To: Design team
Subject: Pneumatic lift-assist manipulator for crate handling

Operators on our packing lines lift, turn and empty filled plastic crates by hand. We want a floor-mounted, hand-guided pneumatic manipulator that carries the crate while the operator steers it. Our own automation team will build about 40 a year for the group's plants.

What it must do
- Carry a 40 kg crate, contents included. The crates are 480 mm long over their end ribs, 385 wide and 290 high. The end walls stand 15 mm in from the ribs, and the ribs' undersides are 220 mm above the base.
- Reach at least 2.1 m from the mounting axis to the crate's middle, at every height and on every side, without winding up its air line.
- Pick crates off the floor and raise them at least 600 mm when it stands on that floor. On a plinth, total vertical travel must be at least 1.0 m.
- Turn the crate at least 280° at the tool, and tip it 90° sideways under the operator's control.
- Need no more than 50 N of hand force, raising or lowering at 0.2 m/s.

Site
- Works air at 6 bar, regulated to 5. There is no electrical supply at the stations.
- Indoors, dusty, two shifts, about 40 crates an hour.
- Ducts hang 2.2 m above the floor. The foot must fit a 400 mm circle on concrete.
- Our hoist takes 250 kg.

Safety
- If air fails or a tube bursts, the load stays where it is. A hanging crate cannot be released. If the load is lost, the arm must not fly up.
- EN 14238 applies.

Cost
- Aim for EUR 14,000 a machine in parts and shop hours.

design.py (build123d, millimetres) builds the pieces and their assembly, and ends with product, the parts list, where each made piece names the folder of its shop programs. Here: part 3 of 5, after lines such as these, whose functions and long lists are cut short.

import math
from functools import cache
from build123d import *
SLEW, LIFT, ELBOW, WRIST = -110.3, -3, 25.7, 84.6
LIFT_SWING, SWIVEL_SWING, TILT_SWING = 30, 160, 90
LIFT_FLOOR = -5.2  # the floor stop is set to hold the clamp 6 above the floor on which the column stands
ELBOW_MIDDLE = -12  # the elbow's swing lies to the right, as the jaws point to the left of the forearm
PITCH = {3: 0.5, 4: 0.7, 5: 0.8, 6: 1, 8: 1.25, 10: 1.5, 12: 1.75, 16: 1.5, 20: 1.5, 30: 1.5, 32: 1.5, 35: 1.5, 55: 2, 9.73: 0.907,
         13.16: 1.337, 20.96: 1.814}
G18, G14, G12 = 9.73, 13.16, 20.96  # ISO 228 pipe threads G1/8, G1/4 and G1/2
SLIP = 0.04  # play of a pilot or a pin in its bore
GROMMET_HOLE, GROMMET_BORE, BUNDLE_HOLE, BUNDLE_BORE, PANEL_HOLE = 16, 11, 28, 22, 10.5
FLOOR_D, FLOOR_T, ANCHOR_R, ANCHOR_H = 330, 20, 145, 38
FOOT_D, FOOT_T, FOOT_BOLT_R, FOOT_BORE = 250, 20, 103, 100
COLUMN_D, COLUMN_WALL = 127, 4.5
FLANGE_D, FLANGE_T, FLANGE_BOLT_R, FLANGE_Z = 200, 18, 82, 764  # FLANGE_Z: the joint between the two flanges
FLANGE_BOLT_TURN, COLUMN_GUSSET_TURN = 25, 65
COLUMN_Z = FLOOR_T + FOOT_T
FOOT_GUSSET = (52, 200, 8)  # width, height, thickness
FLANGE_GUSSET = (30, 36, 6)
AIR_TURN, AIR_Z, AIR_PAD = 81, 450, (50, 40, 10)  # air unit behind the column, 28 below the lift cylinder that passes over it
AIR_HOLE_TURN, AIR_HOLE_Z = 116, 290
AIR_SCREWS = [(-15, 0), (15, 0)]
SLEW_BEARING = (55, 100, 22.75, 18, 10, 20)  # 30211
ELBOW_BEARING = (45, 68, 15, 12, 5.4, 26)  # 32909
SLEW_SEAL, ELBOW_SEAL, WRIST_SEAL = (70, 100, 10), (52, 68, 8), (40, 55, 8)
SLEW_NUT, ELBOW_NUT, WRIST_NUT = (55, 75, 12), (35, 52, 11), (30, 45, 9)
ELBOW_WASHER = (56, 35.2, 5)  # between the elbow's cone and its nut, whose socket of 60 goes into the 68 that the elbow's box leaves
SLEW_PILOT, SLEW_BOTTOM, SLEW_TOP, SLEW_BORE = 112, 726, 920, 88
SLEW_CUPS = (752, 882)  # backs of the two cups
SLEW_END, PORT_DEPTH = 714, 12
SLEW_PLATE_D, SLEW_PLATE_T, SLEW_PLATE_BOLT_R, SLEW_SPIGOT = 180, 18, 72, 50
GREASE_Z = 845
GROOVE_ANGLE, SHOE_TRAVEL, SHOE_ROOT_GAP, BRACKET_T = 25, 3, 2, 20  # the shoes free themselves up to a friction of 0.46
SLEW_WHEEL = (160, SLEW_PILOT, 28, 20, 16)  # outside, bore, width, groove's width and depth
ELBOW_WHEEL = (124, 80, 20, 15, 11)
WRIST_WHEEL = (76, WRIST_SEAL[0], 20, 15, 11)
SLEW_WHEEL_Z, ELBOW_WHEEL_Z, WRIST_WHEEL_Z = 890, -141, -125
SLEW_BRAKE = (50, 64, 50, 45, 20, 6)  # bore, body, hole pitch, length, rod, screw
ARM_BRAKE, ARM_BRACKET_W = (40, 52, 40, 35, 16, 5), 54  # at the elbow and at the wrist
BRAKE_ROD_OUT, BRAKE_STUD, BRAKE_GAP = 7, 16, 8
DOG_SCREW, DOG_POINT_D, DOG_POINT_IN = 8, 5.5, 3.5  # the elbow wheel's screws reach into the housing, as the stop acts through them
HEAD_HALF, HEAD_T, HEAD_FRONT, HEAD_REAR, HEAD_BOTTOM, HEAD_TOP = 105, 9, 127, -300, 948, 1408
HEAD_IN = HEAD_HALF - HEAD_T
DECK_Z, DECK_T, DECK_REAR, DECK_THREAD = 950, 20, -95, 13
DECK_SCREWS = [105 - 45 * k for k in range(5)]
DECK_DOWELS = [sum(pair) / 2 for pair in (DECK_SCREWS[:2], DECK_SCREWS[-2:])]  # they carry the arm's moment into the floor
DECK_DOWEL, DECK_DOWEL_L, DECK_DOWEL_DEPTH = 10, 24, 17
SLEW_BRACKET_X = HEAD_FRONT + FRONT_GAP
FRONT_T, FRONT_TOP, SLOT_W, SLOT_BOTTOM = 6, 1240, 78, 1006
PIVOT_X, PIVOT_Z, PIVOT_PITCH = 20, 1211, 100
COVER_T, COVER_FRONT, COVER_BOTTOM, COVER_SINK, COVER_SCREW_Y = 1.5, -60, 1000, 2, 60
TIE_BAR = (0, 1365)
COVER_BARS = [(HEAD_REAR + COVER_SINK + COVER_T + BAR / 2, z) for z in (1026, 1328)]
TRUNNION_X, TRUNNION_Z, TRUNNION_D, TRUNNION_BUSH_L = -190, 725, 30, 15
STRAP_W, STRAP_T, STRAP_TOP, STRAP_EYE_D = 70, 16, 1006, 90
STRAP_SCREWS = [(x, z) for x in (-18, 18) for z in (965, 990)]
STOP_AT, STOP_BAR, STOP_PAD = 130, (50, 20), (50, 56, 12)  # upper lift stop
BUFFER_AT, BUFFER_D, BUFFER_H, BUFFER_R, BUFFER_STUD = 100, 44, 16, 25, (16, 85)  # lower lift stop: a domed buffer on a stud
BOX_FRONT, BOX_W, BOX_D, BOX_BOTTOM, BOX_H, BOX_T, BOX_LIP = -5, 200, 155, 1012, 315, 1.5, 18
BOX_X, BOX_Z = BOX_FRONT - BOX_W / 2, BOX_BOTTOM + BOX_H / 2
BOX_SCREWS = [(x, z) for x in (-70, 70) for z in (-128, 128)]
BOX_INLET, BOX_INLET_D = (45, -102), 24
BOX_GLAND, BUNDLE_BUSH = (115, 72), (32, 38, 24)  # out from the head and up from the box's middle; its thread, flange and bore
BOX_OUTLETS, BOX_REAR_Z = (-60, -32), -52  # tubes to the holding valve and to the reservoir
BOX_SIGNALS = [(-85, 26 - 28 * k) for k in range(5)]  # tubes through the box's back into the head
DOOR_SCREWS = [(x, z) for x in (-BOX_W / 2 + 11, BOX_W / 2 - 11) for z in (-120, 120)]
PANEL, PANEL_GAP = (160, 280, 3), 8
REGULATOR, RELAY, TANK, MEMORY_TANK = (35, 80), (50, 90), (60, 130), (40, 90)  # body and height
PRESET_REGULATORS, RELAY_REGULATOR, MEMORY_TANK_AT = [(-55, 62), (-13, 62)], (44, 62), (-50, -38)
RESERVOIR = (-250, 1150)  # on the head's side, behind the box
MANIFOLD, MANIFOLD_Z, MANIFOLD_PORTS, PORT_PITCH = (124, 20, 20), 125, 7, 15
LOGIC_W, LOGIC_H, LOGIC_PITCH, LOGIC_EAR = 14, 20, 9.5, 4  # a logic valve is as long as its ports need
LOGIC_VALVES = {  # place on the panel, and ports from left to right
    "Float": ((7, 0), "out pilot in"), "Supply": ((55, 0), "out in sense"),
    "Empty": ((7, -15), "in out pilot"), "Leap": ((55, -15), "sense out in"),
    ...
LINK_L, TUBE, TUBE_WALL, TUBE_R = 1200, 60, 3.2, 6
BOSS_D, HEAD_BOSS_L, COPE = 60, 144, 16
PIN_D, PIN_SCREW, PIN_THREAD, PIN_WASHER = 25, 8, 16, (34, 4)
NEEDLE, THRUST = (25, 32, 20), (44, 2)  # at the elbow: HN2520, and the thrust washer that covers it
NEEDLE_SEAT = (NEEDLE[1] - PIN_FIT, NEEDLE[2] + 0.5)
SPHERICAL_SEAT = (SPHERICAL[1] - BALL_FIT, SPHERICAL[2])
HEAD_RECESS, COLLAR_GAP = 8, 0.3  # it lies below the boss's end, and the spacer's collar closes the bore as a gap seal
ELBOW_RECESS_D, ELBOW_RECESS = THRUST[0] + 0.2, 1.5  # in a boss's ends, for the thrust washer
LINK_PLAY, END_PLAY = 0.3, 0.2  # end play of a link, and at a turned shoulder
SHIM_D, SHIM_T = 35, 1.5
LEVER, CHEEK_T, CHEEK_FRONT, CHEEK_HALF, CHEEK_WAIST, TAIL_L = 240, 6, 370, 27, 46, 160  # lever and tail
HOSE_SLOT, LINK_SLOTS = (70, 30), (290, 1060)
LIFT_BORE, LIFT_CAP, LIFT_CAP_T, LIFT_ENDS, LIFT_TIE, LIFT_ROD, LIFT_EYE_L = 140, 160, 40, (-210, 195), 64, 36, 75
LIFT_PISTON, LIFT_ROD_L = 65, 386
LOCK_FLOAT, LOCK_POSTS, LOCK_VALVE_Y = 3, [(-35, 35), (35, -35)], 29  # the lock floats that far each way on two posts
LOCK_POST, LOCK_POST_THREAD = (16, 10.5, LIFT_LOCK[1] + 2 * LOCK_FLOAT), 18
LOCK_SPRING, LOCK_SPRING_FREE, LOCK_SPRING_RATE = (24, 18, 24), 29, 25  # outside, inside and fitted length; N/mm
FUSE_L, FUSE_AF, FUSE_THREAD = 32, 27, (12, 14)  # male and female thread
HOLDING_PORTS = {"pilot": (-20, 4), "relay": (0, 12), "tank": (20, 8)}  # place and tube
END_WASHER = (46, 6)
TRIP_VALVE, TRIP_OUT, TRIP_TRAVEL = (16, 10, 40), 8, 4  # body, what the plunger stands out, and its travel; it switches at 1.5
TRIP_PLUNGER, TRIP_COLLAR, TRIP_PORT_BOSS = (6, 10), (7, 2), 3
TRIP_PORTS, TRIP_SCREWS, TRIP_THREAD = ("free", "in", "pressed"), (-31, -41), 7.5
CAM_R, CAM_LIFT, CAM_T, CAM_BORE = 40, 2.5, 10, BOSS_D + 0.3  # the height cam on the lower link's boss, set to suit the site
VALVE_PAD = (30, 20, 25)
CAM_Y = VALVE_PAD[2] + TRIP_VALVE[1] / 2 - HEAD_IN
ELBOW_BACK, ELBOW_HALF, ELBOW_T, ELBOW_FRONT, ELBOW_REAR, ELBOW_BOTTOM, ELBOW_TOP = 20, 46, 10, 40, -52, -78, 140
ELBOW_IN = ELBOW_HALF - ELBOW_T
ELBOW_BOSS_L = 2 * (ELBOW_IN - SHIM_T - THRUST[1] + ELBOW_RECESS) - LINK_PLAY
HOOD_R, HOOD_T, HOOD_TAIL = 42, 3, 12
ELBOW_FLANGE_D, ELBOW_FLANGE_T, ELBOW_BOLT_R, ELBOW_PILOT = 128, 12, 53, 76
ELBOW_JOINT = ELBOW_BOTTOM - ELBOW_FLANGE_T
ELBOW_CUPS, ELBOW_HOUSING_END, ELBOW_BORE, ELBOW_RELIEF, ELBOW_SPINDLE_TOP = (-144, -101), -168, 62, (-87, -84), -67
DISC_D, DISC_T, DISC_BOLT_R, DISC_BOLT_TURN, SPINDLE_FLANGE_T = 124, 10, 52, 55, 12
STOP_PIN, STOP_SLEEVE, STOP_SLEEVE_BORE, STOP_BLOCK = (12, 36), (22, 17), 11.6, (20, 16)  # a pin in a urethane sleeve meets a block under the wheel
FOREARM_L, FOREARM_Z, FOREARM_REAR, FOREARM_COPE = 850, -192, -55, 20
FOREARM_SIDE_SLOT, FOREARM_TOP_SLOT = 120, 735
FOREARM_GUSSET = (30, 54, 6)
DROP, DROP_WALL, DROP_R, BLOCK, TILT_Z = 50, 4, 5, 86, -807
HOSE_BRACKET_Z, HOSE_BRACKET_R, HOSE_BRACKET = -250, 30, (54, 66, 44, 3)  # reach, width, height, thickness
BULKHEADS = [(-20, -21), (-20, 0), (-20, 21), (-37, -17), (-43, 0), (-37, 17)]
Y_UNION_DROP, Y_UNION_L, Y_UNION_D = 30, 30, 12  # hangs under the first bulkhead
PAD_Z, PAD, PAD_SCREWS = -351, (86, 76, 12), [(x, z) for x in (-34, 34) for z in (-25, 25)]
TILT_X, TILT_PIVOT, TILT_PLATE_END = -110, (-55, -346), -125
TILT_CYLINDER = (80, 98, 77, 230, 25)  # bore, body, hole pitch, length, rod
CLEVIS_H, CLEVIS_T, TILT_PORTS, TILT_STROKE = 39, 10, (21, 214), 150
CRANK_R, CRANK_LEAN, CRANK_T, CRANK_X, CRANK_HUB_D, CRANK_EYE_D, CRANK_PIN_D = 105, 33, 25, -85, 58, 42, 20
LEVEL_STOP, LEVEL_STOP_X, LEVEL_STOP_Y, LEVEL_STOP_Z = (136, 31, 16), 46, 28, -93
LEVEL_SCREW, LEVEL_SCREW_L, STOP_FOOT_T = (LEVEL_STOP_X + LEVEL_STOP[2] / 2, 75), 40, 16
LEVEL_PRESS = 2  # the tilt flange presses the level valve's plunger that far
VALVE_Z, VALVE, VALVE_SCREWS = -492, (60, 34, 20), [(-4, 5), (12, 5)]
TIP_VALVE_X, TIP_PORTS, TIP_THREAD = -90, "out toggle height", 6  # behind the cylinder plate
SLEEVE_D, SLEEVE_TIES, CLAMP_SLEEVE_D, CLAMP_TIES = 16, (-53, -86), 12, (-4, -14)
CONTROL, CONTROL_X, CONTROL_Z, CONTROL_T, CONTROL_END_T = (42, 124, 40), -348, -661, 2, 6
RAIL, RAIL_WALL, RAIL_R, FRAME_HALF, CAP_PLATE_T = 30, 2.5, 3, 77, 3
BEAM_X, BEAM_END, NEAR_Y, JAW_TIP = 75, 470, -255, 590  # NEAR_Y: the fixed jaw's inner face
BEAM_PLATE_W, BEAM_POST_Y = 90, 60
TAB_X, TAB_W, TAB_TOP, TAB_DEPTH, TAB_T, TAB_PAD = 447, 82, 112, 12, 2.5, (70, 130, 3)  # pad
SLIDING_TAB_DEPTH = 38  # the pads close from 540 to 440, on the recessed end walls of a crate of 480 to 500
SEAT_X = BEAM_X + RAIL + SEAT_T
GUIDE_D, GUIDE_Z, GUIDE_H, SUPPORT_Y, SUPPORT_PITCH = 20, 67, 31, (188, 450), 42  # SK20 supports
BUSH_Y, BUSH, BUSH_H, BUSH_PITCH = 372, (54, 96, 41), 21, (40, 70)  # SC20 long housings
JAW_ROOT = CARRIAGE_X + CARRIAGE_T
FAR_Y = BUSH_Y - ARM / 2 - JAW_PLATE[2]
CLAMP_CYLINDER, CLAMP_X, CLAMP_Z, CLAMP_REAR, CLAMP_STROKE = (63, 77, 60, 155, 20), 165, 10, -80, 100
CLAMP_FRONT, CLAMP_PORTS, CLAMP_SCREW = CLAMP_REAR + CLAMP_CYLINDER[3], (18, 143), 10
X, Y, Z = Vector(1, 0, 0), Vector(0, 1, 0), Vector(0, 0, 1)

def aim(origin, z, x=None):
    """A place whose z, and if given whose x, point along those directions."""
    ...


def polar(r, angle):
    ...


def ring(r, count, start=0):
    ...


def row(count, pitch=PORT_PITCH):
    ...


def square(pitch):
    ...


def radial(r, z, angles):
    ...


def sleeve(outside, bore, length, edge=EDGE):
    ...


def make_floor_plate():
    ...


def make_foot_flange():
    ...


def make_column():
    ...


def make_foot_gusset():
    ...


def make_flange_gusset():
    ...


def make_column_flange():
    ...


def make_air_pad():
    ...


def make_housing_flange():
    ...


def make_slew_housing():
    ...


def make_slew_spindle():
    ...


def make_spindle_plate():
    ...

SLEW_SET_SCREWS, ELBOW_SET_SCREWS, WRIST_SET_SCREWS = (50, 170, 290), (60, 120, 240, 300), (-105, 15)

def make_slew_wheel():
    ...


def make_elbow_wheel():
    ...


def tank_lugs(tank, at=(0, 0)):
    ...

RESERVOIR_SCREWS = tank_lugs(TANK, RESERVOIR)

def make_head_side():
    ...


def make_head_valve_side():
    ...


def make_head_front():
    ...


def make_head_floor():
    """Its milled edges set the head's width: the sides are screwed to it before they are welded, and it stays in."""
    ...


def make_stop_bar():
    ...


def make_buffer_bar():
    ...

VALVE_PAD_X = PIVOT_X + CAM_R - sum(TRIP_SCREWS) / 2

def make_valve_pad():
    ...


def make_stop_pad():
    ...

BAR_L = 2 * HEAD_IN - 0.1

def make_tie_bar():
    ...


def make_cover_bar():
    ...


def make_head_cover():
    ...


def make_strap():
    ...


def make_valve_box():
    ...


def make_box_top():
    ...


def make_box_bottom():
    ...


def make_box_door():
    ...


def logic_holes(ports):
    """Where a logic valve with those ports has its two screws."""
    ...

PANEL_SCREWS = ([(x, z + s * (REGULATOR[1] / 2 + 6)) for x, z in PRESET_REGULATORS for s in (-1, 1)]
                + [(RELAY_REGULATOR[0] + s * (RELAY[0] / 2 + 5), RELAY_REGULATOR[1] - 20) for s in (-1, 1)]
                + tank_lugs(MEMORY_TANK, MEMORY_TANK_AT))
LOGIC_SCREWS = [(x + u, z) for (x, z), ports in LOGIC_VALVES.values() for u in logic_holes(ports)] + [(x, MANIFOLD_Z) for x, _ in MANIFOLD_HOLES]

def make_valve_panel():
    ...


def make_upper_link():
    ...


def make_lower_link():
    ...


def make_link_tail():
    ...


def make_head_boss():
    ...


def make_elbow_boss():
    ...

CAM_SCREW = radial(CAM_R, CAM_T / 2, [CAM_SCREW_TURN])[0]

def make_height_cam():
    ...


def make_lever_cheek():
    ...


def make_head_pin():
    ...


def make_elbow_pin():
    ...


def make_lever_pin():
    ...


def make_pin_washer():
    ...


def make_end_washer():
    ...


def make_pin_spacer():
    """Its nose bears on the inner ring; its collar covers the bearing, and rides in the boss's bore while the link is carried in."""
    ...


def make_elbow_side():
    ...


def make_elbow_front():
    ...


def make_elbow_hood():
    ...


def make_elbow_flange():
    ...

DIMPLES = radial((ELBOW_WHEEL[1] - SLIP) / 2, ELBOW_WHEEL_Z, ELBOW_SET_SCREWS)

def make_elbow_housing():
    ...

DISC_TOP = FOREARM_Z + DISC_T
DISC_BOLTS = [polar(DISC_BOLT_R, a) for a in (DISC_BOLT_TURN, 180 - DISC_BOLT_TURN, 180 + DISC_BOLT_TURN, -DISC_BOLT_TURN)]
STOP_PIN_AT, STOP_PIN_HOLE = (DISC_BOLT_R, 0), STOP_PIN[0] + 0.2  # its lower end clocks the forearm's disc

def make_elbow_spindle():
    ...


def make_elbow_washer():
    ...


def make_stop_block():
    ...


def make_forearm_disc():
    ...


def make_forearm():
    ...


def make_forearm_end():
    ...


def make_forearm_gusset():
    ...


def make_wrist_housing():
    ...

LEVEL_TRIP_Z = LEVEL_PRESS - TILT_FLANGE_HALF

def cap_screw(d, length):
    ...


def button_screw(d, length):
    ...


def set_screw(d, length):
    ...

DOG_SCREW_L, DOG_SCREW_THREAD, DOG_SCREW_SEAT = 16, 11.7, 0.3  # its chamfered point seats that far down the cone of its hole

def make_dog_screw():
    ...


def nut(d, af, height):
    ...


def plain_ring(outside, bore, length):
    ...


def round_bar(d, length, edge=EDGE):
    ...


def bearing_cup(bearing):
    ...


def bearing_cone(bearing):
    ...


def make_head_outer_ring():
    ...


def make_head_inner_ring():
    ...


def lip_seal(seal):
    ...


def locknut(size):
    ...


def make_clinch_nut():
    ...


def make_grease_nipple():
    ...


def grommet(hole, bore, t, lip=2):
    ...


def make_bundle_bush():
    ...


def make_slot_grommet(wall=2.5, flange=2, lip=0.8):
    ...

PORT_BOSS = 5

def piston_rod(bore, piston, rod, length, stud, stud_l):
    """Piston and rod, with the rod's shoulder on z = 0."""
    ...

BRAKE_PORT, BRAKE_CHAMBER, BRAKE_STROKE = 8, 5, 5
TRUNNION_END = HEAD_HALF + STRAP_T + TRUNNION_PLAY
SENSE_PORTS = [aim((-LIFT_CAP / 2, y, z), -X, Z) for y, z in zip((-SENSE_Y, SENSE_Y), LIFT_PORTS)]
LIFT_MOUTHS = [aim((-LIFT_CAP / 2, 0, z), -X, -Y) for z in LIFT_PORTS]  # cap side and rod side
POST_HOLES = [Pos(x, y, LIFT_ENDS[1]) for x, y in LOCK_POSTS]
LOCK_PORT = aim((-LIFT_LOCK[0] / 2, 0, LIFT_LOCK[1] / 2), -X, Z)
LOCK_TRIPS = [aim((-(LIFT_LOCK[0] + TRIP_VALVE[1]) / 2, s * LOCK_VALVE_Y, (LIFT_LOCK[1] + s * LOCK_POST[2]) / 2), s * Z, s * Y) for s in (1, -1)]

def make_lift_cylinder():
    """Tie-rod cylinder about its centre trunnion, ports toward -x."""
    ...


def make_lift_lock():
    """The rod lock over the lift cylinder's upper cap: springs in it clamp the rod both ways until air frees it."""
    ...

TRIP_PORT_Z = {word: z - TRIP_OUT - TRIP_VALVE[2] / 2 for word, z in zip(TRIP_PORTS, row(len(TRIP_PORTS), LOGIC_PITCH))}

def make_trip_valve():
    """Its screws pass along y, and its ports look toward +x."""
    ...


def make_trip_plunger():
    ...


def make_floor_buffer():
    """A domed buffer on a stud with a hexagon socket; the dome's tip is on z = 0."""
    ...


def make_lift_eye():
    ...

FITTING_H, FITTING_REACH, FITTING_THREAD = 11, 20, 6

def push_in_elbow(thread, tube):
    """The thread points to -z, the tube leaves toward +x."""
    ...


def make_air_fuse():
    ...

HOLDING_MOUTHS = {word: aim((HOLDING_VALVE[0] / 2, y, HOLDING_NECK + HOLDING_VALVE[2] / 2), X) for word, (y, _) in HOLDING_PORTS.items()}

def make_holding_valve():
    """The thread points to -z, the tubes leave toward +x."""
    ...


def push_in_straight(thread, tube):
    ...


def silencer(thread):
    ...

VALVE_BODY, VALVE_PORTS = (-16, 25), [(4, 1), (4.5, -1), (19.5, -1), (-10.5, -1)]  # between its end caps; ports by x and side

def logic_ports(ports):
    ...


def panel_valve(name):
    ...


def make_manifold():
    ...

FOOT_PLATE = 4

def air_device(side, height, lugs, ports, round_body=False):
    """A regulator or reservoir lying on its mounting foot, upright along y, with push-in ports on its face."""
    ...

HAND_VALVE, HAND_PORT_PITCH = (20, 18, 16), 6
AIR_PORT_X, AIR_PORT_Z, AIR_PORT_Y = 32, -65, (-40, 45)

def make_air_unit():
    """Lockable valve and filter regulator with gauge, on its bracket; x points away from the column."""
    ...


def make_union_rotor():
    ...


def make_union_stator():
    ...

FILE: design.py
# ================================================================ frames
def upright(y, x=0, z=0):
    """For a plate that is drawn in x and z; its thickness runs from y toward -y."""
    return aim((x, y, z), -Y, X)


def facing(x, y=0, z=0):
    """For a plate that is drawn in y and z; its thickness runs from x toward +x."""
    return aim((x, y, z), X, Y)


def ribs(r, z, t, angles, way=1):
    """Places of gussets that stand up (1) or hang down (-1) round the z axis."""
    return [Rot(0, 0, a) * aim((r, way * t / 2, z), -way * Y, X) for a in angles]


def turns(count, start=0):
    return [start + 360 * k / count for k in range(count)]


def swung(angle, z=PIVOT_Z):
    return Pos(PIVOT_X, 0, z) * Rot(0, -angle, 0)


def spot(frame, x=0, y=0, z=0):
    return (frame * Pos(x, y, z)).position


def along(frame, x=0, y=0, z=0):
    return (spot(frame, x, y, z) - frame.position).normalized()


def lift_length(angle):
    return (spot(swung(angle), -LEVER) - Vector(TRUNNION_X, 0, TRUNNION_Z)).length


def crank_pin_at(angle):
    y, z = polar(CRANK_R, 90 + CRANK_LEAN + angle)
    return Vector(TILT_X, y, TILT_Z + z)


def tilt_length(angle):
    return (crank_pin_at(angle) - Vector(TILT_X, *TILT_PIVOT)).length


SIDES = (-1, 1)
BASE = Location()
AIR = Rot(0, 0, AIR_TURN) * Pos(COLUMN_D / 2 + AIR_PAD[2], 0, AIR_Z)
HEAD = Rot(0, 0, SLEW)
BOX = HEAD * Pos(BOX_X, -HEAD_HALF, BOX_Z)
PANEL_FACE = BOX * upright(-BOX_T - PANEL_GAP - PANEL[2])
LOWER, UPPER = HEAD * swung(LIFT), HEAD * swung(LIFT, PIVOT_Z + PIVOT_PITCH)
BARREL = HEAD * aim((TRUNNION_X, 0, TRUNNION_Z), spot(swung(LIFT), -LEVER) - Vector(TRUNNION_X, 0, TRUNNION_Z), Y) * Rot(0, 0, -90)
EYE = BARREL * Pos(0, 0, lift_length(LIFT))
LOCK = BARREL * Pos(0, 0, LIFT_ENDS[1] + LOCK_FLOAT)
POST_FEET = [BARREL * at for at in POST_HOLES]
POST_TOPS = [at * Pos(0, 0, LOCK_POST[2]) for at in POST_FEET]
LOCK_SPRINGS = POST_FEET + [at * aim((0, 0, 0), -Z) for at in POST_TOPS]
CAM = LOWER * upright(CAM_Y + CAM_T / 2)
SIGNAL_ELBOWS = [LOCK * LOCK_PORT, *[BARREL * at for at in SENSE_PORTS]]
TOP_STOP = HEAD * swung(LIFT_SWING) * aim((-STOP_AT, 0, -TUBE / 2), -Z, X)
FLOOR_STOP = HEAD * swung(LIFT_FLOOR) * Pos(-BUFFER_AT, 0, TUBE / 2)
BUFFER_LEAN = math.radians(LIFT_FLOOR + LIFT_SWING)  # screwed right back, the buffer lets the links down through their whole swing
BUFFER_TRAVEL = (TUBE / 2 + BUFFER_R + BUFFER_AT * math.sin(BUFFER_LEAN)) / math.cos(BUFFER_LEAN) - TUBE / 2 - BUFFER_R
BUFFER_TURNS = 360 * BUFFER_TRAVEL / PITCH[BUFFER_STUD[0]]
BUFFER_BAR = FLOOR_STOP * Pos(0, 0, BUFFER_H + BUFFER_TRAVEL)
LOGIC = {name: PANEL_FACE * Pos(*at) for name, (at, _) in LOGIC_VALVES.items()}
SIDE_FACE = HEAD * upright(-HEAD_HALF)
BRACKET = LOWER * Pos(LINK_L, 0, 0) * Rot(0, LIFT, 0) * Pos(ELBOW_BACK, 0, 0)
FORE = BRACKET * Rot(0, 0, ELBOW)
TIP = FORE * Pos(FOREARM_L, 0, FOREARM_Z)
HAND = TIP * Rot(0, 0, WRIST)
TOOL = HAND * Pos(0, 0, TILT_Z)
CRANK = TOOL * facing(0) * Rot(0, 0, 90 + CRANK_LEAN)
TILT_TOP = Vector(TILT_X, *TILT_PIVOT)
TILT_L = tilt_length(0)
TILTER = HAND * aim(TILT_TOP, crank_pin_at(0) - TILT_TOP, -X)

CLAMPER = TOOL * aim((CLAMP_X, CLAMP_REAR, CLAMP_Z), Y, X)
TILT_VALVE = HAND * upright(-DROP / 2, 0, VALVE_Z)
SPRING_CAP = TILT_VALVE * Pos((VALVE_BODY[1] + VALVE[0] / 2) / 2, 0, VALVE[2] / 2)
TIP_VALVE = HAND * aim((TIP_VALVE_X, DROP / 2 + 2 * PAD[2], PAD_Z), Y, X)
# a trip valve's body and frame, the side on which its screws' heads lie, how far it is pressed, and by what
TRIPS = {"heavy": ("lift lock", LOCK * LOCK_TRIPS[0], 1, 0, "End washer-4"), "light": ("lift lock", LOCK * LOCK_TRIPS[1], 1, 0, "Lift cylinder-1"),
         "height": ("head", HEAD * aim((PIVOT_X + CAM_R, CAM_Y, PIVOT_Z), -X, -Z), -1, 0, "Height cam-1"),
         "level": ("hand", TOOL * aim((LEVEL_SCREW[0], LEVEL_STOP_Y + (LEVEL_STOP[0] + TRIP_VALVE[1]) / 2, LEVEL_TRIP_Z), Z, -X), -1, LEVEL_PRESS, "Tilt flange-1")}
CONTROLS = HAND * Pos(CONTROL_X, 0, CONTROL_Z)
ELBOW_BRAKE_X, WRIST_BRAKE_X = ELBOW_WHEEL[0] / 2 + BRAKE_GAP, WRIST_WHEEL[0] / 2 + BRAKE_GAP
# a brake's frame lies on its cylinder's rear face and looks at the wheel
SLEW_BRAKE_AT = HEAD * aim((SLEW_BRACKET_X + BRACKET_T + SLEW_BRAKE[3], 0, SLEW_WHEEL_Z), -X, Z)
ELBOW_BRAKE_AT = FORE * aim((ELBOW_BRAKE_X + BRACKET_T + ARM_BRAKE[3], 0, ELBOW_WHEEL_Z), -X, Z)
WRIST_BRAKE_AT = TIP * aim((-WRIST_BRAKE_X - BRACKET_T - ARM_BRAKE[3], 0, WRIST_WHEEL_Z), X, -Z)
BRAKES = [(SLEW_BRAKE_AT, SLEW_BRAKE), (ELBOW_BRAKE_AT, ARM_BRAKE), (WRIST_BRAKE_AT, ARM_BRAKE)]
ROD_ENDS = [at * Pos(0, 0, brake[3] + BRAKE_ROD_OUT) for at, brake in BRAKES]
BRAKE_ELBOWS = [at * aim((0, -brake[1] / 2 - PORT_BOSS, BRAKE_PORT), -Y, way) for (at, brake), way in zip(BRAKES, (X, Z - X * 0.4, -X))]
THROTTLES = ([TILTER * aim((0, -TILT_CYLINDER[1] / 2 - PORT_BOSS, CLEVIS_H + z), -Y, way) for z, way in zip(TILT_PORTS, (Z, X * -0.3 + Z * -0.95))]
             + [CLAMPER * aim((0, -CLAMP_CYLINDER[1] / 2 - PORT_BOSS, z), -Y, way) for z, way in zip(CLAMP_PORTS, (Z - X * 0.5, -Z))])
VALVE_ELBOWS = [TILT_VALVE * aim((x, s * VALVE[1] / 2, VALVE[2] / 2), s * Y, way)
                for (x, s), way in zip(VALVE_PORTS, (Z * 0.4 - X, Z - X * 0.3, Z - X * 0.3, -X))]
AIR_INLET, AIR_OUTLET = AIR * aim((AIR_PORT_X, AIR_PORT_Y[0], AIR_PORT_Z), -Y), AIR * aim((AIR_PORT_X, AIR_PORT_Y[1], AIR_PORT_Z), Y, -Z)
HOLDING = BARREL * LIFT_MOUTHS[1] * Pos(0, 0, FUSE_L)
HOSE_SLOTS = [*[LOWER * aim((x, 0, -TUBE / 2), -Z, X) for x in LINK_SLOTS],
              FORE * aim((FOREARM_SIDE_SLOT, TUBE / 2, FOREARM_Z - TUBE / 2), Y, X), FORE * Pos(FOREARM_TOP_SLOT, 0, FOREARM_Z)]
BULKHEAD_AT = [HAND * Pos(x - DROP / 2, y, HOSE_BRACKET_Z) for x, y in BULKHEADS]
Y_UNION = BULKHEAD_AT[0] * Pos(0, 0, -Y_UNION_DROP)
SLEEVE, CLAMP_FORK = HAND * Pos(-45, 8, -315), TOOL * aim((134, -3, 79), (0.65, -0.7, -0.3))
TIES = [SLEEVE * aim((0, 0, z), -Z, -Y) for z in SLEEVE_TIES]
TUBE_TIE = HAND * aim((-46, -119, -504), (-3, -2, 0), Z)
# the four link pins and the lever pin: frame on the pin's middle with z along it, and half the width that it holds together
PINS = [(frame * aim((x, 0, 0), Y), half) for frame, x,
        half in ((LOWER, 0, HEAD_HALF), (UPPER, 0, HEAD_HALF), (LOWER, LINK_L, ELBOW_HALF), (UPPER, LINK_L, ELBOW_HALF), (LOWER, -LEVER, TUBE / 2 + CHEEK_T))]
BOSSES = [(at, half) for (at, _), half in zip(PINS, [HEAD_BOSS_L / 2 - HEAD_RECESS] * 2 + [ELBOW_BOSS_L / 2 - ELBOW_RECESS] * 2)]  # to the recess's floor
FORK_SHIMS = [(at, half - SHIM_T) for (at, _), half in zip(PINS, [HEAD_IN] * 2 + [ELBOW_IN] * 2)]
SUPPORTS = [TOOL * aim((SEAT_X, y, s * GUIDE_Z), X, s * Z) for y in SUPPORT_Y for s in SIDES]
FEET = [TOOL * Pos(SEAT_X, CLAMP_REAR, CLAMP_Z) * Rot(180, 0, 0), TOOL * Pos(SEAT_X, CLAMP_FRONT, CLAMP_Z)]
TABS = [TOOL * aim((TAB_X, y, 0), s * Y, -s * X) for y, s in ((NEAR_Y + TAB_DEPTH, -1), (FAR_Y - SLIDING_TAB_DEPTH, 1))]
NEAR_MID, BEAM_MID, TIP_POST = NEAR_Y - RAIL / 2, BEAM_X + RAIL / 2, JAW_TIP - CAP_PLATE_T - RAIL / 2
POSTS = [(BEAM_MID, NEAR_MID), (BEAM_MID, -BEAM_POST_Y), (BEAM_MID, BEAM_POST_Y), (BEAM_MID, BEAM_END - RAIL / 2), (TIP_POST, NEAR_MID)]
JAW = TOOL * Pos(JAW_ROOT, BUSH_Y, CLAMP_Z)


def ends(frame, z):
    """Two places on a frame's axis, z to each side, looking outward."""
    return [frame * aim((0, 0, s * z), s * Z) for s in SIDES]


HEAD_BEARINGS = [place for at, half in BOSSES[:2] for place in ends(at, half - SPHERICAL_SEAT[1])]


def cups(frame, backs):
    """Two taper roller bearings back to back."""
    return [frame * aim((0, 0, z), s * Z) for z, s in zip(backs, SIDES)]


def copies(piece, *places):
    return [place * piece for place in places]


def brake_screws(at, brake):
    return [at * aim((x, y, brake[5] + 2), -Z) for x, y in square(brake[2])]


# ================================================================ words for the product
YELLOW, GREY, ZINC, BLACKENED, ALUMINIUM, GROUND = "#f2ab0c paint", "#8f9a9c paint", "zinc steel", "blackened steel", "aluminium", "ground steel"
BLUE_TUBE, BLACK_TUBE, YELLOW_TUBE = "#3fb0e6 plastic", "black plastic", "#d8c832 plastic"
GREEN_TUBE, RED_TUBE, GREY_TUBE, BROWN_TUBE = "#2f9e6a plastic", "#d2452d plastic", "#5c6166 plastic", "#3d2c22 plastic"
S235, S355, SHEET, C45, CASE_STEEL = "mild steel S235", "structural steel S355", "steel DC01", "steel C45", "case-hardening steel 16MnCr5"
BEARING_STEEL, BRASS, NITRILE, ALLOY, LAMINATE = "bearing steel 100Cr6", "brass C360", "rubber NBR", "aluminium 6063-T6", "phenolic laminate"
ORIGIN = Location()
BODIES = {"base": []}


def made(material, finish, *names):
    return {name: {"folder": name.lower().replace(" ", "_"), "material": material, "finish": finish} for name in names}


def standard(finish, sizes):
    return {name: {"bought": size, "finish": finish} for name, size in sizes.items()}


def bought(what, material, finish, grams, *threads):
    return {"bought": what, "material": material, "finish": finish, "grams": grams, **({"threads": sum(threads, [])} if threads else {})}


def male(d, length, *places, pitch=None):
    """Threads that run from each place against its z."""
    return [{"male": True, "d": d, "pitch": pitch or PITCH[d], "from": at.position, "to": spot(at, z=-length)} for at in places or [ORIGIN]]


def female(*size, **pitch):
    return [{**thread, "male": False} for thread in male(*size, **pitch)]


def cylinder_threads(size, ports, port=G14, screw=8):
    _, side, pitch, length = size[:4]
    corners = [aim((x, y, z), way) for x, y in square(pitch) for z, way in ((0, -Z), (length, Z))]
    return female(port, 7.5, *[aim((0, -side / 2 - PORT_BOSS, z), -Y) for z in ports]) + (female(screw, 18, *corners) if screw else [])


def some(name, *numbers):
    """Copies 1 to n of a piece, or m to n."""
    first, last = (1, *numbers)[-2:]
    return [f"{name}-{k}" for k in range(first, last + 1)]


def pick(name, *numbers):
    return [f"{name}-{k}" for k in numbers]


def joined(how, firsts, seconds):
    """Joins of each of the first copies to each of the second."""
    listed = [[names] if isinstance(names, str) else names for names in (firsts, seconds)]
    return [[a, b, how] for a in listed[0] for b in listed[1]]


def paired(how, firsts, seconds):
    return [[a, b, how] for a, b in zip(firsts, seconds, strict=True)]


def way_in(way, travel):
    return {} if way is None else {"path": way} if isinstance(way, list) else {"from": way, "travel": travel}


def put(way=None, travel=0, **onto):
    """A step of the assembly: the side that it comes from, or a list of moves; each keyword names the body that takes those copies."""
    names = []
    for body, added in onto.items():
        added = [added] if isinstance(added, str) else added
        BODIES.setdefault(body.replace("_", " "), []).extend(added)
        names += added
    return {"put": names, **way_in(way, travel)}


def group(name, way, travel, *its_steps):
    """What is built aside, and the step that brings it in."""
    return [{"group": name, "steps": list(its_steps)}, {"put": ["@" + name], **way_in(way, travel)}]


def both_sides(way, travel, body, name, first=1, each=1):
    """Two steps for the copies that come from -way and then from +way."""
    return [put(s * way, travel, **{body: some(name, first + k * each, first + (k + 1) * each - 1)}) for k, s in enumerate(SIDES)]


def pinned(body, pin, number, shim_way=None):
    """A link pin with its shims, washers and screws; the shims inside a fork are slipped in from the side first."""
    first, inner = 2 * number + 1, 2 * (len(PINS) + number) + 1
    return [*([put([shim_way], **{body: some("Shim pack", inner, inner + 1)})] if shim_way else []), put(LEFT, 2 * PINS[number][1] + 10, **{body: pin}),
            *both_sides(LEFT, 20, body, "Shim pack", first), *both_sides(LEFT, 20, body, "Pin washer", first), *both_sides(LEFT, 30, body, "Pin screw", first)]


def link_bearings(body, first):
    """A link's spherical roller bearings and spacers at the head, and its needle bearings and thrust washers at the elbow."""
    return [*[put(s * LEFT, 40, head=f"Head inner ring-{k}", **{body: f"Head outer ring-{k}"}) for k, s in enumerate(SIDES, first)],
            *both_sides(LEFT, 40, body, "Needle bearing", first), *both_sides(LEFT, 40, body, "Thrust washer", first),
            *both_sides(LEFT, 20, "head", "Pin spacer", first)]


def wheel_screws(body, frame, angles, first=1, name="Wheel screw"):
    return [put(along(frame, *polar(1, a)), 40, **{body: f"{name}-{first + k}"}) for k, a in enumerate(angles)]


BRAKE_COPIES = {"slew": ("Slew brake-1", "Slew piston-1", "Slew shoe-1"), "elbow": ("Arm brake-1", "Arm piston-1", "Arm shoe-1"),
                "wrist": ("Arm brake-2", "Arm piston-2", "Arm shoe-2")}


def brake_steps(number, name, body, screws):
    out, moving, (cylinder, piston, shoe) = along(BRAKES[number][0], z=-1), f"{name}_shoe", BRAKE_COPIES[name]
    return [*group(f"{name} brake", out, 100,
                   put(**{body: cylinder, moving: piston}),
                   put(-out, 20, **{moving: shoe}),
                   put(along(BRAKE_ELBOWS[number], z=1), 20, **{body: f"Small elbow-{number + 1}"})),
            put(out, 70, **{body: screws})]


def trip_steps(name):
    (body, at, side, *_), k = TRIPS[name], list(TRIPS).index(name) + 1
    return [put(along(at, y=side), 20, **{body: f"Trip valve-{k}", f"{name}_plunger": f"Trip plunger-{k}"}),
            put(along(at, y=side), 20, **{body: some("Trip screw", 2 * k - 1, 2 * k)})]


def throttles(body, name, *places):
    return [put(along(at, z=1), 20, **{body: [f"{name}-{k}", f"{name} body-{k}"]}) for k, at in enumerate(places, 1)]


def hinge(name, on, moves, frame, axis, **more):
    return {"name": name, "type": "hinge", "on": on, "moves": moves, "at": frame.position, "axis": axis, **more}


def slide(*joint, **more):
    return {**hinge(*joint, **more), "type": "slide"}


def about(pose, swing):
    return [-swing - pose, swing - pose]


def via(body, frame, *points):
    return [[body, spot(frame, *point)] for point in points]


def port(body, frame, point=(0, 0, FITTING_REACH), out=(0, 0, 1)):
    """A place where a tube has a set direction: out of its fitting, or through its hole."""
    return [[body, spot(frame, *point), along(frame, *out)]]


def elbow_port(body, frame, reach=FITTING_REACH):
    return port(body, frame, (reach, 0, FITTING_H), (1, 0, 0))


def hose(d, finish, *stretches):
    """A tube from the port that it leaves to the port that it enters; between them it runs smoothly through the points."""
    points = [list(point) for stretch in stretches for point in stretch]
    if len(points[-1]) > 2:
        points[-1][2] = -points[-1][2]
    for k, point in enumerate(points):
        if len(point) < 3:
            legs = [(b[1] - a[1]).normalized() for a, b in zip(points[max(k - 1, 0):k + 1], points[max(k - 1, 0) + 1:k + 2])]
            point.append(sum(legs, Vector()).normalized())
    return {"d": d, "finish": finish, "through": points}


def arch(start, end):
    """The top of a tube's loop between two places over the valve panel."""
    rise = 24 + 0.4 * math.dist(start[:2], end[:2])
    return via("head", PANEL_FACE, ((start[0] + end[0]) / 2, (start[1] + end[1]) / 2, min(max(start[2], end[2]) + rise, ARCH_TOP)))


def panel_tubes(d, finish, start, *ends):
    """Loops from one port on the valve panel to others."""
    return [hose(d, finish, port("head", PANEL_FACE, start), arch(start, end), port("head", PANEL_FACE, end)) for end in ends]


def device_ports(at, size, count):
    return [(at[0], at[1] - size[1] / 4 + y, size[0] + 6) for y in row(count)]


def gland_port(angle):
    return port("head", GLAND, (*polar(6, angle), -GLAND_IN), (0, 0, -1))


def to_gland(d, finish, start, angle):
    """A tube from a port on the valve panel into the bundle."""
    return hose(d, finish, port("head", PANEL_FACE, start), via("head", PANEL_FACE, ((start[0] + 60) / 2, (start[1] + 40) / 2, 100)), gland_port(angle))


def to_reservoir(start, end, angle):
    """A tube from the reservoir through the box's rear wall to a port on the valve panel."""
    return hose(6, BLUE_TUBE, port("head", SIDE_FACE, start), port("head", REAR_HOLE, (*polar(4, angle), 0), (0, 0, -1)),
                via("head", PANEL_FACE, ((end[0] - 70) / 2, (end[1] + BOX_REAR_Z) / 2, 100)), port("head", PANEL_FACE, end))


def box_back(number, shift=(0, 0)):
    """Through one of the grommets in the box's back, into the head."""
    hole = Vector(BOX_SIGNALS[number]) + shift
    return [point for z in (50, -28) for point in port("head", PANEL_FACE, (hole.X, hole.Y, z), (0, 0, -1))]


def to_head(d, start, number, shift, points, end):
    """A tube from a port on the valve panel, through the box's back and on to a port in the head."""
    return hose(d, BLACK_TUBE, port("head", PANEL_FACE, start), arch(start, (*BOX_SIGNALS[number], 50)), box_back(number, shift), via("head", HEAD, *points), end)


def to_holding(word, start, inside, outlet, shift, *points):
    """A tube from a port on the valve panel, through the box's bottom to the holding valve."""
    return hose(HOLDING_PORTS[word][1], BLACK_TUBE, port("head", PANEL_FACE, start), via("head", PANEL_FACE, *inside), port("head", outlet, (shift, 0, 0)),
                via("head", HEAD, *points), port("lift barrel", HOLDING * HOLDING_MOUTHS[word], (0, 0, PORT_BOSS)))


def trip_port(name, word):
    return port(*TRIPS[name][:2], (TRIP_VALVE[0] / 2 + TRIP_PORT_BOSS, 0, TRIP_PORT_Z[word]), (1, 0, 0))


def hand_port(y, z):
    """A port at the back of a valve in the control box."""
    return port("hand", CONTROLS, (CONTROL_T + HAND_VALVE[2], y, z * HAND_PORT_PITCH), (1, 0, 0))


def hand_loop(finish, start, end):
    """A tube between two valves in the control box."""
    top = (CONTROL[0] - 5, (start[0] + end[0]) / 2, (start[1] + end[1]) * HAND_PORT_PITCH)
    return hose(3, finish, hand_port(*start), via("hand", CONTROLS, top), hand_port(*end))


AHEAD, LEFT, OUTWARD = along(HEAD, x=1), along(HEAD, y=1), along(AIR, x=1)
JAWWARD, BEAMWARD, FOREWARD, RODWARD = along(HAND, x=1), along(HAND, y=1), along(FORE, x=1), along(BARREL, z=1)
TANK_PORTS, MEMORY_PORTS, RELAY_PORTS = device_ports(RESERVOIR, TANK, 3), device_ports(MEMORY_TANK_AT, MEMORY_TANK, 3), device_ports(RELAY_REGULATOR, RELAY, 3)
PRESET_PORTS = [device_ports(at, REGULATOR, 2) for at in PRESET_REGULATORS]
LINE_PORTS = [(x, MANIFOLD_Z, MANIFOLD[2] + PORT_BOSS) for x in row(MANIFOLD_PORTS)]
PORTS = {name: {word: (x + u, z, h) for word, (u, _, h) in logic_ports(ports).items()} for name, ((x, z), ports) in LOGIC_VALVES.items()}
OUTLETS = [BOX * aim((x, -BOX_D / 2, -BOX_H / 2), -Z, X) for x in BOX_OUTLETS]
GLAND, GLAND_IN, ARCH_TOP = BOX * aim((BOX_W / 2, -BOX_GLAND[0], BOX_GLAND[1]), X, Y), 10, 124
REAR_HOLE, BREATHER = BOX * aim((-BOX_W / 2, -BOX_GLAND[0], BOX_REAR_Z), -X, Y), BOX * Pos(0, -BOX_GLAND[0], BOX_H / 2)
BUNDLE_END = HAND * aim((-63, -10, -192), (0.55, 0, -1), Y)
ELBOW_LOOP = [(-111, 79, -129), (-117, 76, -192), (-133, 42, -256), (-126, 35, -293), (-104, 41, -323), (-72, 57, -338), (-33, 73, -330)]
TILT_LOOP = [(-60, 62, -585), (-30, 172, -596), (20, 182, -640), (48, 130, -669), (63, 74, -683)]
LIFT_TRAVEL = [lift_length(s * LIFT_SWING) - lift_length(LIFT) for s in (1, -1)]
WORKING_BAR, SUPPLY_BAR = 5, 6


def shortest_lever(length, *limits):
    """The least moment arm, in metres, of a cylinder whose length follows its joint's angle; it lies at an end of the range."""
    return min(abs(length(a + 0.5) - length(a - 0.5)) / math.radians(1) / 1000 for a in limits)


def air_drive(joint, by, speed, bore, rod=0, lever=1):
    """Rated at the regulator's setting, and peak at the pressure of the works' air; with a rod, the cylinder pulls."""
    per_bar = math.pi / 4 * (bore ** 2 - rod ** 2) / 10 * lever
    return {"joint": joint, "by": by, "rated": math.floor(WORKING_BAR * per_bar), "peak": math.floor(SUPPLY_BAR * per_bar), "speed": speed}


if __name__ == "__main__":
    assembly = Compound(children=[
        # ---- base and column
        BASE * make_floor_plate(),  # Floor plate-1
        *copies(round_bar(12, ANCHOR_H), *[Pos(x, y, 0) for x, y in ring(ANCHOR_R, 8)]),  # Anchor
        *copies(plain_ring(24, 13, 2.5), *[Pos(x, y, FLOOR_T) for x, y in ring(ANCHOR_R, 8)]),  # Anchor washer
        *copies(nut(12, 18, 10.8), *[Pos(x, y, FLOOR_T + 2.5) for x, y in ring(ANCHOR_R, 8)]),  # Anchor nut
        Pos(0, 0, FLOOR_T) * make_foot_flange(),  # Foot flange-1
        *copies(cap_screw(12, 35), *[Pos(x, y, COLUMN_Z) for x, y in ring(FOOT_BOLT_R, 4, 45)]),  # Foot bolt
        Pos(0, 0, COLUMN_Z) * make_column(),  # Column-1
        *copies(make_foot_gusset(), *ribs(COLUMN_D / 2, COLUMN_Z, FOOT_GUSSET[2], turns(4))),  # Foot gusset
        Pos(0, 0, FLANGE_Z - FLANGE_T) * Rot(0, 0, FLANGE_BOLT_TURN) * make_column_flange(),  # Column flange-1
        *copies(make_flange_gusset(), *ribs(COLUMN_D / 2, FLANGE_Z - FLANGE_T, FLANGE_GUSSET[2], turns(4, COLUMN_GUSSET_TURN), -1),
                *ribs(COLUMN_D / 2, FLANGE_Z + FLANGE_T, FLANGE_GUSSET[2], turns(6, FLANGE_BOLT_TURN + 30))),  # Flange gusset
        radial(COLUMN_D / 2, AIR_HOLE_Z, [AIR_HOLE_TURN])[0] * grommet(GROMMET_HOLE, GROMMET_BORE, COLUMN_WALL + 1, lip=0.8),  # Column grommet-1
        AIR * facing(-AIR_PAD[2]) * make_air_pad(),  # Air pad-1
        AIR * make_air_unit(),  # Air unit-1
        *copies(cap_screw(6, 12), *[AIR * aim((4, y, z), X) for y, z in AIR_SCREWS]),  # Air unit screw
        *copies(push_in_straight(G14, 10), AIR_INLET, HEAD * Pos(0, 0, DECK_Z + 10)),  # Main fitting
        AIR_OUTLET * push_in_elbow(G14, 10),  # Main elbow-1
        # ---- slew joint
        BASE * make_slew_housing(),  # Slew housing-1
        Pos(0, 0, FLANGE_Z) * Rot(0, 0, FLANGE_BOLT_TURN) * make_housing_flange(),  # Housing flange-1
        *copies(cap_screw(12, 35), *[Pos(x, y, FLANGE_Z + FLANGE_T) for x, y in ring(FLANGE_BOLT_R, 6, FLANGE_BOLT_TURN)]),  # Housing bolt
        radial(COLUMN_D / 2, GREASE_Z, [AIR_TURN])[0] * make_grease_nipple(),  # Grease nipple-1
        *copies(bearing_cup(SLEW_BEARING), *cups(BASE, SLEW_CUPS)),  # Slew cup
        *copies(bearing_cone(SLEW_BEARING), *cups(HEAD, SLEW_CUPS)),  # Slew cone
        aim((0, 0, SLEW_TOP - 1), -Z) * lip_seal(SLEW_SEAL),  # Slew seal-1
        Pos(0, 0, SLEW_WHEEL_Z) * make_slew_wheel(),  # Slew wheel-1
        *copies(set_screw(6, 8), *[frame * place for frame, wheel, z, angles in ((BASE, SLEW_WHEEL, SLEW_WHEEL_Z, SLEW_SET_SCREWS), (HAND, WRIST_WHEEL, WRIST_WHEEL_Z, WRIST_SET_SCREWS))
                                   for place in radial((wheel[1] - SLIP) / 2 + 8, z, angles)]),  # Wheel screw
        HEAD * make_slew_spindle(),  # Slew spindle-1
        HEAD * Pos(0, 0, DECK_Z - SLEW_PLATE_T) * make_spindle_plate(),  # Spindle plate-1
        HEAD * aim((0, 0, SLEW_CUPS[0] - SLEW_BEARING[2]), -Z) * locknut(SLEW_NUT),  # Slew nut-1
        HEAD * Pos(0, 0, SLEW_END) * make_union_rotor(),  # Union rotor-1
        Pos(0, 0, SLEW_END) * make_union_stator(),  # Union stator-1
        # ---- head
        HEAD * Pos(0, 0, DECK_Z) * make_head_floor(),  # Head floor-1
        *copies(cap_screw(10, 35), *[HEAD * aim((x, y, DECK_Z - SLEW_PLATE_T), -Z) for x, y in ring(SLEW_PLATE_BOLT_R, 6)]),  # Spindle screw
        HEAD * upright(HEAD_HALF) * make_head_side(),  # Head side-1
        HEAD * upright(-HEAD_IN) * make_head_valve_side(),  # Head valve side-1
        HEAD * facing(HEAD_FRONT - FRONT_T) * make_head_front(),  # Head front-1
        HEAD * upright(VALVE_PAD[2] - HEAD_IN, VALVE_PAD_X, PIVOT_Z) * make_valve_pad(),  # Valve pad-1
        TOP_STOP * Pos(0, 0, STOP_PAD[2]) * make_stop_bar(),  # Stop bar-1
        TOP_STOP * make_stop_pad(),  # Stop pad-1
        BUFFER_BAR * make_buffer_bar(),  # Buffer bar-1
        FLOOR_STOP * make_floor_buffer(),  # Floor buffer-1
        BUFFER_BAR * Pos(0, 0, STOP_BAR[1]) * nut(BUFFER_STUD[0], 24, 8),  # Buffer nut-1
        *copies(cap_screw(8, 20), *[HEAD * aim((x, s * HEAD_HALF, DECK_Z + DECK_T / 2), s * Y) for s in SIDES for x in DECK_SCREWS]),  # Floor screw
        *copies(round_bar(DECK_DOWEL, DECK_DOWEL_L, 1), *[HEAD * aim((x, s * HEAD_HALF, DECK_Z + DECK_T / 2), -s * Y) for s in SIDES for x in DECK_DOWELS]),  # Floor dowel
        HEAD * upright(BAR_L / 2, *TIE_BAR) * make_tie_bar(),  # Tie bar-1
        *copies(make_cover_bar(), *[HEAD * upright(BAR_L / 2, *at) for at in COVER_BARS]),  # Cover bar
        *copies(button_screw(6, 20), *[HEAD * aim((x, s * HEAD_HALF, z), s * Y) for s in SIDES for x, z in (TIE_BAR, *COVER_BARS)]),  # Bar screw
        HEAD * upright(0) * make_head_cover(),  # Head cover-1
        *copies(button_screw(5, 10), *[HEAD * aim((HEAD_REAR + COVER_SINK, s * COVER_SCREW_Y, z), -X) for _, z in COVER_BARS for s in SIDES]),  # Cover screw
        # ---- lift cylinder
        *copies(make_strap(), *[HEAD * aim((TRUNNION_X, s * HEAD_HALF, TRUNNION_Z), s * Y, -s * X) for s in SIDES]),  # Strap
        *copies(plain_ring(TRUNNION_D + 4, TRUNNION_D, TRUNNION_BUSH_L), *[HEAD * aim((TRUNNION_X, s * HEAD_HALF, TRUNNION_Z), s * Y) for s in SIDES]),  # Trunnion bush
        *copies(cap_screw(8, 25), *[HEAD * aim((TRUNNION_X + x, s * (HEAD_HALF + STRAP_T), z), s * Y) for s in SIDES for x, z in STRAP_SCREWS]),  # Strap screw
        BARREL * make_lift_cylinder(),  # Lift cylinder-1
        LOCK * make_lift_lock(),  # Lift lock-1
        *copies(plain_ring(*LOCK_POST), *POST_FEET),  # Lock post
        *copies(plain_ring(*LOCK_SPRING), *LOCK_SPRINGS),  # Lock spring
        *copies(cap_screw(10, 110), *[at * Pos(0, 0, END_WASHER[1]) for at in POST_TOPS]),  # Lock screw
        EYE * Pos(0, 0, -LIFT_EYE_L) * piston_rod(LIFT_BORE, LIFT_PISTON, LIFT_ROD, LIFT_ROD_L, 30, 40),  # Lift rod-1
        EYE * make_lift_eye(),  # Lift eye-1

        *copies(make_end_washer(), *ends(BARREL * aim((0, 0, 0), Y), TRUNNION_END), CRANK * aim((0, 0, CRANK_X), -Z), *POST_TOPS),  # End washer
        *copies(cap_screw(10, 25), *ends(BARREL * aim((0, 0, 0), Y), TRUNNION_END + END_WASHER[1]), CRANK * aim((0, 0, CRANK_X - END_WASHER[1]), -Z)),  # End screw
        BARREL * LIFT_MOUTHS[1] * make_air_fuse(),  # Air fuse-1
        HOLDING * make_holding_valve(),  # Holding valve-1
        BARREL * LIFT_MOUTHS[0] * silencer(G14),  # Silencer-1
        *copies(make_trip_valve(), *[at for _, at, *_ in TRIPS.values()]),  # Trip valve
        *copies(make_trip_plunger(), *[at * Pos(0, 0, -press) for _, at, _, press, _ in TRIPS.values()]),  # Trip plunger
        *copies(button_screw(4, 16), *[at * aim((0, s * TRIP_VALVE[1] / 2, z), s * Y) for _, at, s, *_ in TRIPS.values() for z in TRIP_SCREWS]),  # Trip screw
        # ---- valve box
        BOX * make_valve_box(),  # Valve box-1
        BOX * Pos(0, -BOX_D / 2, BOX_H / 2 - BOX_T) * make_box_top(),  # Box top-1
        BOX * Pos(0, -BOX_D / 2, -BOX_H / 2) * make_box_bottom(),  # Box bottom-1
        *copies(make_clinch_nut(), *[BOX * aim((x, BOX_T - BOX_D, z), Y) for x, z in DOOR_SCREWS]),  # Door nut
        BOX * upright(-BOX_D) * make_box_door(),  # Box door-1
        *copies(button_screw(4, 6), *[BOX * upright(-BOX_D - BOX_T, x, z) for x, z in DOOR_SCREWS]),  # Door screw
        *copies(plain_ring(12, 6.4, PANEL_GAP), *[BOX * upright(-BOX_T, x, z) for x, z in BOX_SCREWS]),  # Panel spacer
        PANEL_FACE * Pos(0, 0, -PANEL[2]) * make_valve_panel(),  # Valve panel-1
        *copies(cap_screw(6, 20), *[PANEL_FACE * Pos(x, z) for x, z in BOX_SCREWS]),  # Box screw
        *copies(air_device(*REGULATOR, [(0, s * (REGULATOR[1] / 2 + 6)) for s in SIDES], 2), *[PANEL_FACE * Pos(*at) for at in PRESET_REGULATORS]),  # Balance regulator
        PANEL_FACE * Pos(RELAY_REGULATOR[0], RELAY_REGULATOR[1] - 20) * air_device(*RELAY, [(s * (RELAY[0] / 2 + 5), -20) for s in SIDES], 3),  # Relay regulator-1
        SIDE_FACE * Pos(*RESERVOIR) * air_device(*TANK, tank_lugs(TANK), 3, True),  # Reservoir-1
        PANEL_FACE * Pos(*MEMORY_TANK_AT) * air_device(*MEMORY_TANK, tank_lugs(MEMORY_TANK), 3, True),  # Memory tank-1
        PANEL_FACE * Pos(0, MANIFOLD_Z) * make_manifold(),  # Manifold-1
        LOGIC["Float"] * panel_valve("Float"),  # Float valve-1
        LOGIC["Supply"] * panel_valve("Supply"),  # Supply valve-1
        LOGIC["Empty"] * panel_valve("Empty"),  # Empty valve-1
        LOGIC["Leap"] * panel_valve("Leap"),  # Leap valve-1
        LOGIC["Shuttle"] * panel_valve("Shuttle"),  # Shuttle valve-1
        LOGIC["Start"] * panel_valve("Start"),  # Start valve-1
        LOGIC["Landing"] * panel_valve("Landing"),  # Landing valve-1
        LOGIC["Ready"] * panel_valve("Ready"),  # Ready valve-1
        LOGIC["Release"] * panel_valve("Release"),  # Release valve-1
        LOGIC["Load"] * panel_valve("Load"),  # Load valve-1
        LOGIC["Relief"] * panel_valve("Relief"),  # Relief valve-1
        LOGIC["Drive"] * panel_valve("Drive"),  # Drive valve-1
        LOGIC["Brake"] * panel_valve("Brake"),  # Brake valve-1
        LOGIC["Mode"] * panel_valve("Mode"),  # Mode valve-1
        LOGIC["Clamp"] * panel_valve("Clamp"),  # Clamp valve-1
        LOGIC["Memory"] * panel_valve("Memory"),  # Memory valve-1
        LOGIC["Trim"] * panel_valve("Trim"),  # Trim valve-1
        *copies(cap_screw(4, 8), *[face * Pos(x, z, FOOT_PLATE) for face, screws in ((PANEL_FACE, PANEL_SCREWS), (SIDE_FACE, RESERVOIR_SCREWS)) for x, z in screws]),  # Device screw
        *copies(button_screw(4, 25), *[PANEL_FACE * Pos(x, z, LOGIC_H) for x, z in LOGIC_SCREWS], *[TILT_VALVE * Pos(x, z, VALVE[2]) for x, z in VALVE_SCREWS],
                *[TIP_VALVE * Pos(x, 0, LOGIC_H) for x in logic_holes(TIP_PORTS)]),  # Valve screw
        GLAND * make_bundle_bush(),  # Bundle bush-1
        GLAND * aim((0, 0, -BOX_T), -Z) * nut(BUNDLE_BUSH[0], 36, 4),  # Bush nut-1
        BREATHER * silencer(10),  # Box breather-1
        *copies(grommet(BUNDLE_HOLE, BUNDLE_BORE, BOX_T), OUTLETS[0], REAR_HOLE),  # Bundle grommet
        *copies(grommet(GROMMET_HOLE, GROMMET_BORE, BOX_T, lip=0.8), OUTLETS[1], *[BOX * aim((x, 0, z), Y) for x, z in (BOX_INLET, *BOX_SIGNALS)]),  # Box grommet
        PANEL_FACE * Pos(*BOX_INLET) * grommet(GROMMET_HOLE, GROMMET_BORE, PANEL[2], lip=0.8),  # Panel grommet-1
        # ---- parallelogram
        LOWER * make_lower_link(),  # Lower link-1
        UPPER * make_upper_link(),  # Upper link-1
        LOWER * Rot(0, 0, 180) * make_link_tail(),  # Link tail-1
        *copies(make_slot_grommet(), *HOSE_SLOTS),  # Slot grommet
        *copies(make_lever_cheek(), LOWER * upright(-TUBE / 2), LOWER * upright(TUBE / 2 + CHEEK_T)),  # Lever cheek
        CAM * make_height_cam(),  # Height cam-1
        CAM * CAM_SCREW * set_screw(5, CAM_R - BOSS_D / 2),  # Cam screw-1
        *copies(make_head_boss(), *[at for at, _ in BOSSES[:2]]),  # Head boss
        *copies(make_elbow_boss(), *[at for at, _ in BOSSES[2:]]),  # Elbow boss
        *copies(make_head_outer_ring(), *HEAD_BEARINGS),  # Head outer ring
        *copies(make_head_inner_ring(), *HEAD_BEARINGS),  # Head inner ring
        *copies(sleeve(NEEDLE[1], NEEDLE[0], NEEDLE[2]), *[place for at, half in BOSSES[2:] for place in ends(at, half - NEEDLE_SEAT[1])]),  # Needle bearing
        *copies(plain_ring(THRUST[0], PIN_D + 1, THRUST[1]), *[place for at, half in BOSSES[2:] for place in ends(at, half)]),  # Thrust washer
        *copies(make_pin_spacer(), *[place for at, half in BOSSES[:2] for place in ends(at, half + LINK_PLAY / 2)]),  # Pin spacer
        *copies(make_head_pin(), *[at for at, _ in PINS[:2]]),  # Head pin
        *copies(make_elbow_pin(), *[at for at, _ in PINS[2:4]]),  # Elbow pin
        PINS[4][0] * make_lever_pin(),  # Lever pin-1
        *copies(plain_ring(SHIM_D, PIN_D + 0.1, SHIM_T), *[place for at, half in PINS + FORK_SHIMS for place in ends(at, half)]),  # Shim pack
        *copies(make_pin_washer(), *[place for at, half in PINS for place in ends(at, half + SHIM_T)]),  # Pin washer
        *copies(cap_screw(PIN_SCREW, 16), *[place for at, half in PINS for place in ends(at, half + SHIM_T + PIN_WASHER[1])]),  # Pin screw
        # ---- elbow
        *copies(make_elbow_side(), BRACKET * upright(-ELBOW_IN), BRACKET * upright(ELBOW_HALF)),  # Elbow side
        BRACKET * facing(ELBOW_FRONT - FRONT_T, 0, (ELBOW_BOTTOM + ELBOW_TOP - HOOD_R) / 2) * make_elbow_front(),  # Elbow front-1
        BRACKET * upright(0, ELBOW_FRONT - HOOD_R, ELBOW_TOP - HOOD_R) * make_elbow_hood(),  # Elbow hood-1
        BRACKET * Pos(0, 0, ELBOW_JOINT) * make_elbow_flange(),  # Elbow flange-1
        BRACKET * make_elbow_housing(),  # Elbow housing-1
        *copies(cap_screw(10, 22), *[BRACKET * aim((x, y, ELBOW_JOINT - ELBOW_FLANGE_T), -Z) for x, y in ring(ELBOW_BOLT_R, 4)]),  # Elbow screw
        *copies(bearing_cup(ELBOW_BEARING), *cups(BRACKET, ELBOW_CUPS)),  # Elbow cup
        *copies(bearing_cone(ELBOW_BEARING), *cups(FORE, ELBOW_CUPS)),  # Elbow cone
        BRACKET * Pos(0, 0, ELBOW_HOUSING_END + 0.5) * lip_seal(ELBOW_SEAL),  # Elbow seal-1
        BRACKET * Pos(0, 0, ELBOW_WHEEL_Z) * make_elbow_wheel(),  # Elbow wheel-1
        *copies(make_dog_screw(), *[BRACKET * at * Pos(0, 0, DOG_SCREW_L - DOG_POINT_IN - DOG_SCREW_SEAT) for at in DIMPLES]),  # Dog screw
        BRACKET * Rot(0, 0, ELBOW_MIDDLE) * Pos(0.5 - DISC_BOLT_R, 0, ELBOW_WHEEL_Z - ELBOW_WHEEL[2] / 2 - STOP_BLOCK[1]) * make_stop_block(),  # Stop block-1
        FORE * make_elbow_spindle(),  # Elbow spindle-1
        FORE * Pos(0, 0, ELBOW_CUPS[1] + ELBOW_BEARING[2]) * make_elbow_washer(),  # Elbow washer-1
        FORE * Pos(0, 0, ELBOW_CUPS[1] + ELBOW_BEARING[2] + ELBOW_WASHER[2]) * locknut(ELBOW_NUT),  # Elbow nut-1
        FORE * Pos(*STOP_PIN_AT, DISC_TOP + SPINDLE_FLANGE_T + STOP_SLEEVE[1] - STOP_PIN[1]) * round_bar(*STOP_PIN, 1),  # Stop pin-1
        FORE * Pos(*STOP_PIN_AT, DISC_TOP + SPINDLE_FLANGE_T) * plain_ring(STOP_SLEEVE[0], STOP_SLEEVE_BORE, STOP_SLEEVE[1]),  # Stop sleeve-1
        # ---- forearm and wrist
        FORE * Pos(0, 0, FOREARM_Z - TUBE / 2) * make_forearm(),  # Forearm-1
        FORE * Pos(0, 0, FOREARM_Z) * make_forearm_disc(),  # Forearm disc-1
        FORE * facing(FOREARM_REAR - CAP_PLATE_T, 0, FOREARM_Z - TUBE / 2) * make_forearm_end(),  # Forearm end-1
        *copies(make_forearm_gusset(), *[FORE * place for place in ribs(TUBE / 2, FOREARM_Z, FOREARM_GUSSET[2], turns(2, 90), -1)]),  # Forearm gusset
        *copies(cap_screw(10, 20), *[FORE * aim((x, y, FOREARM_Z), -Z) for x, y in DISC_BOLTS]),  # Forearm screw
        TIP * make_wrist_housing(),  # Wrist housing-1
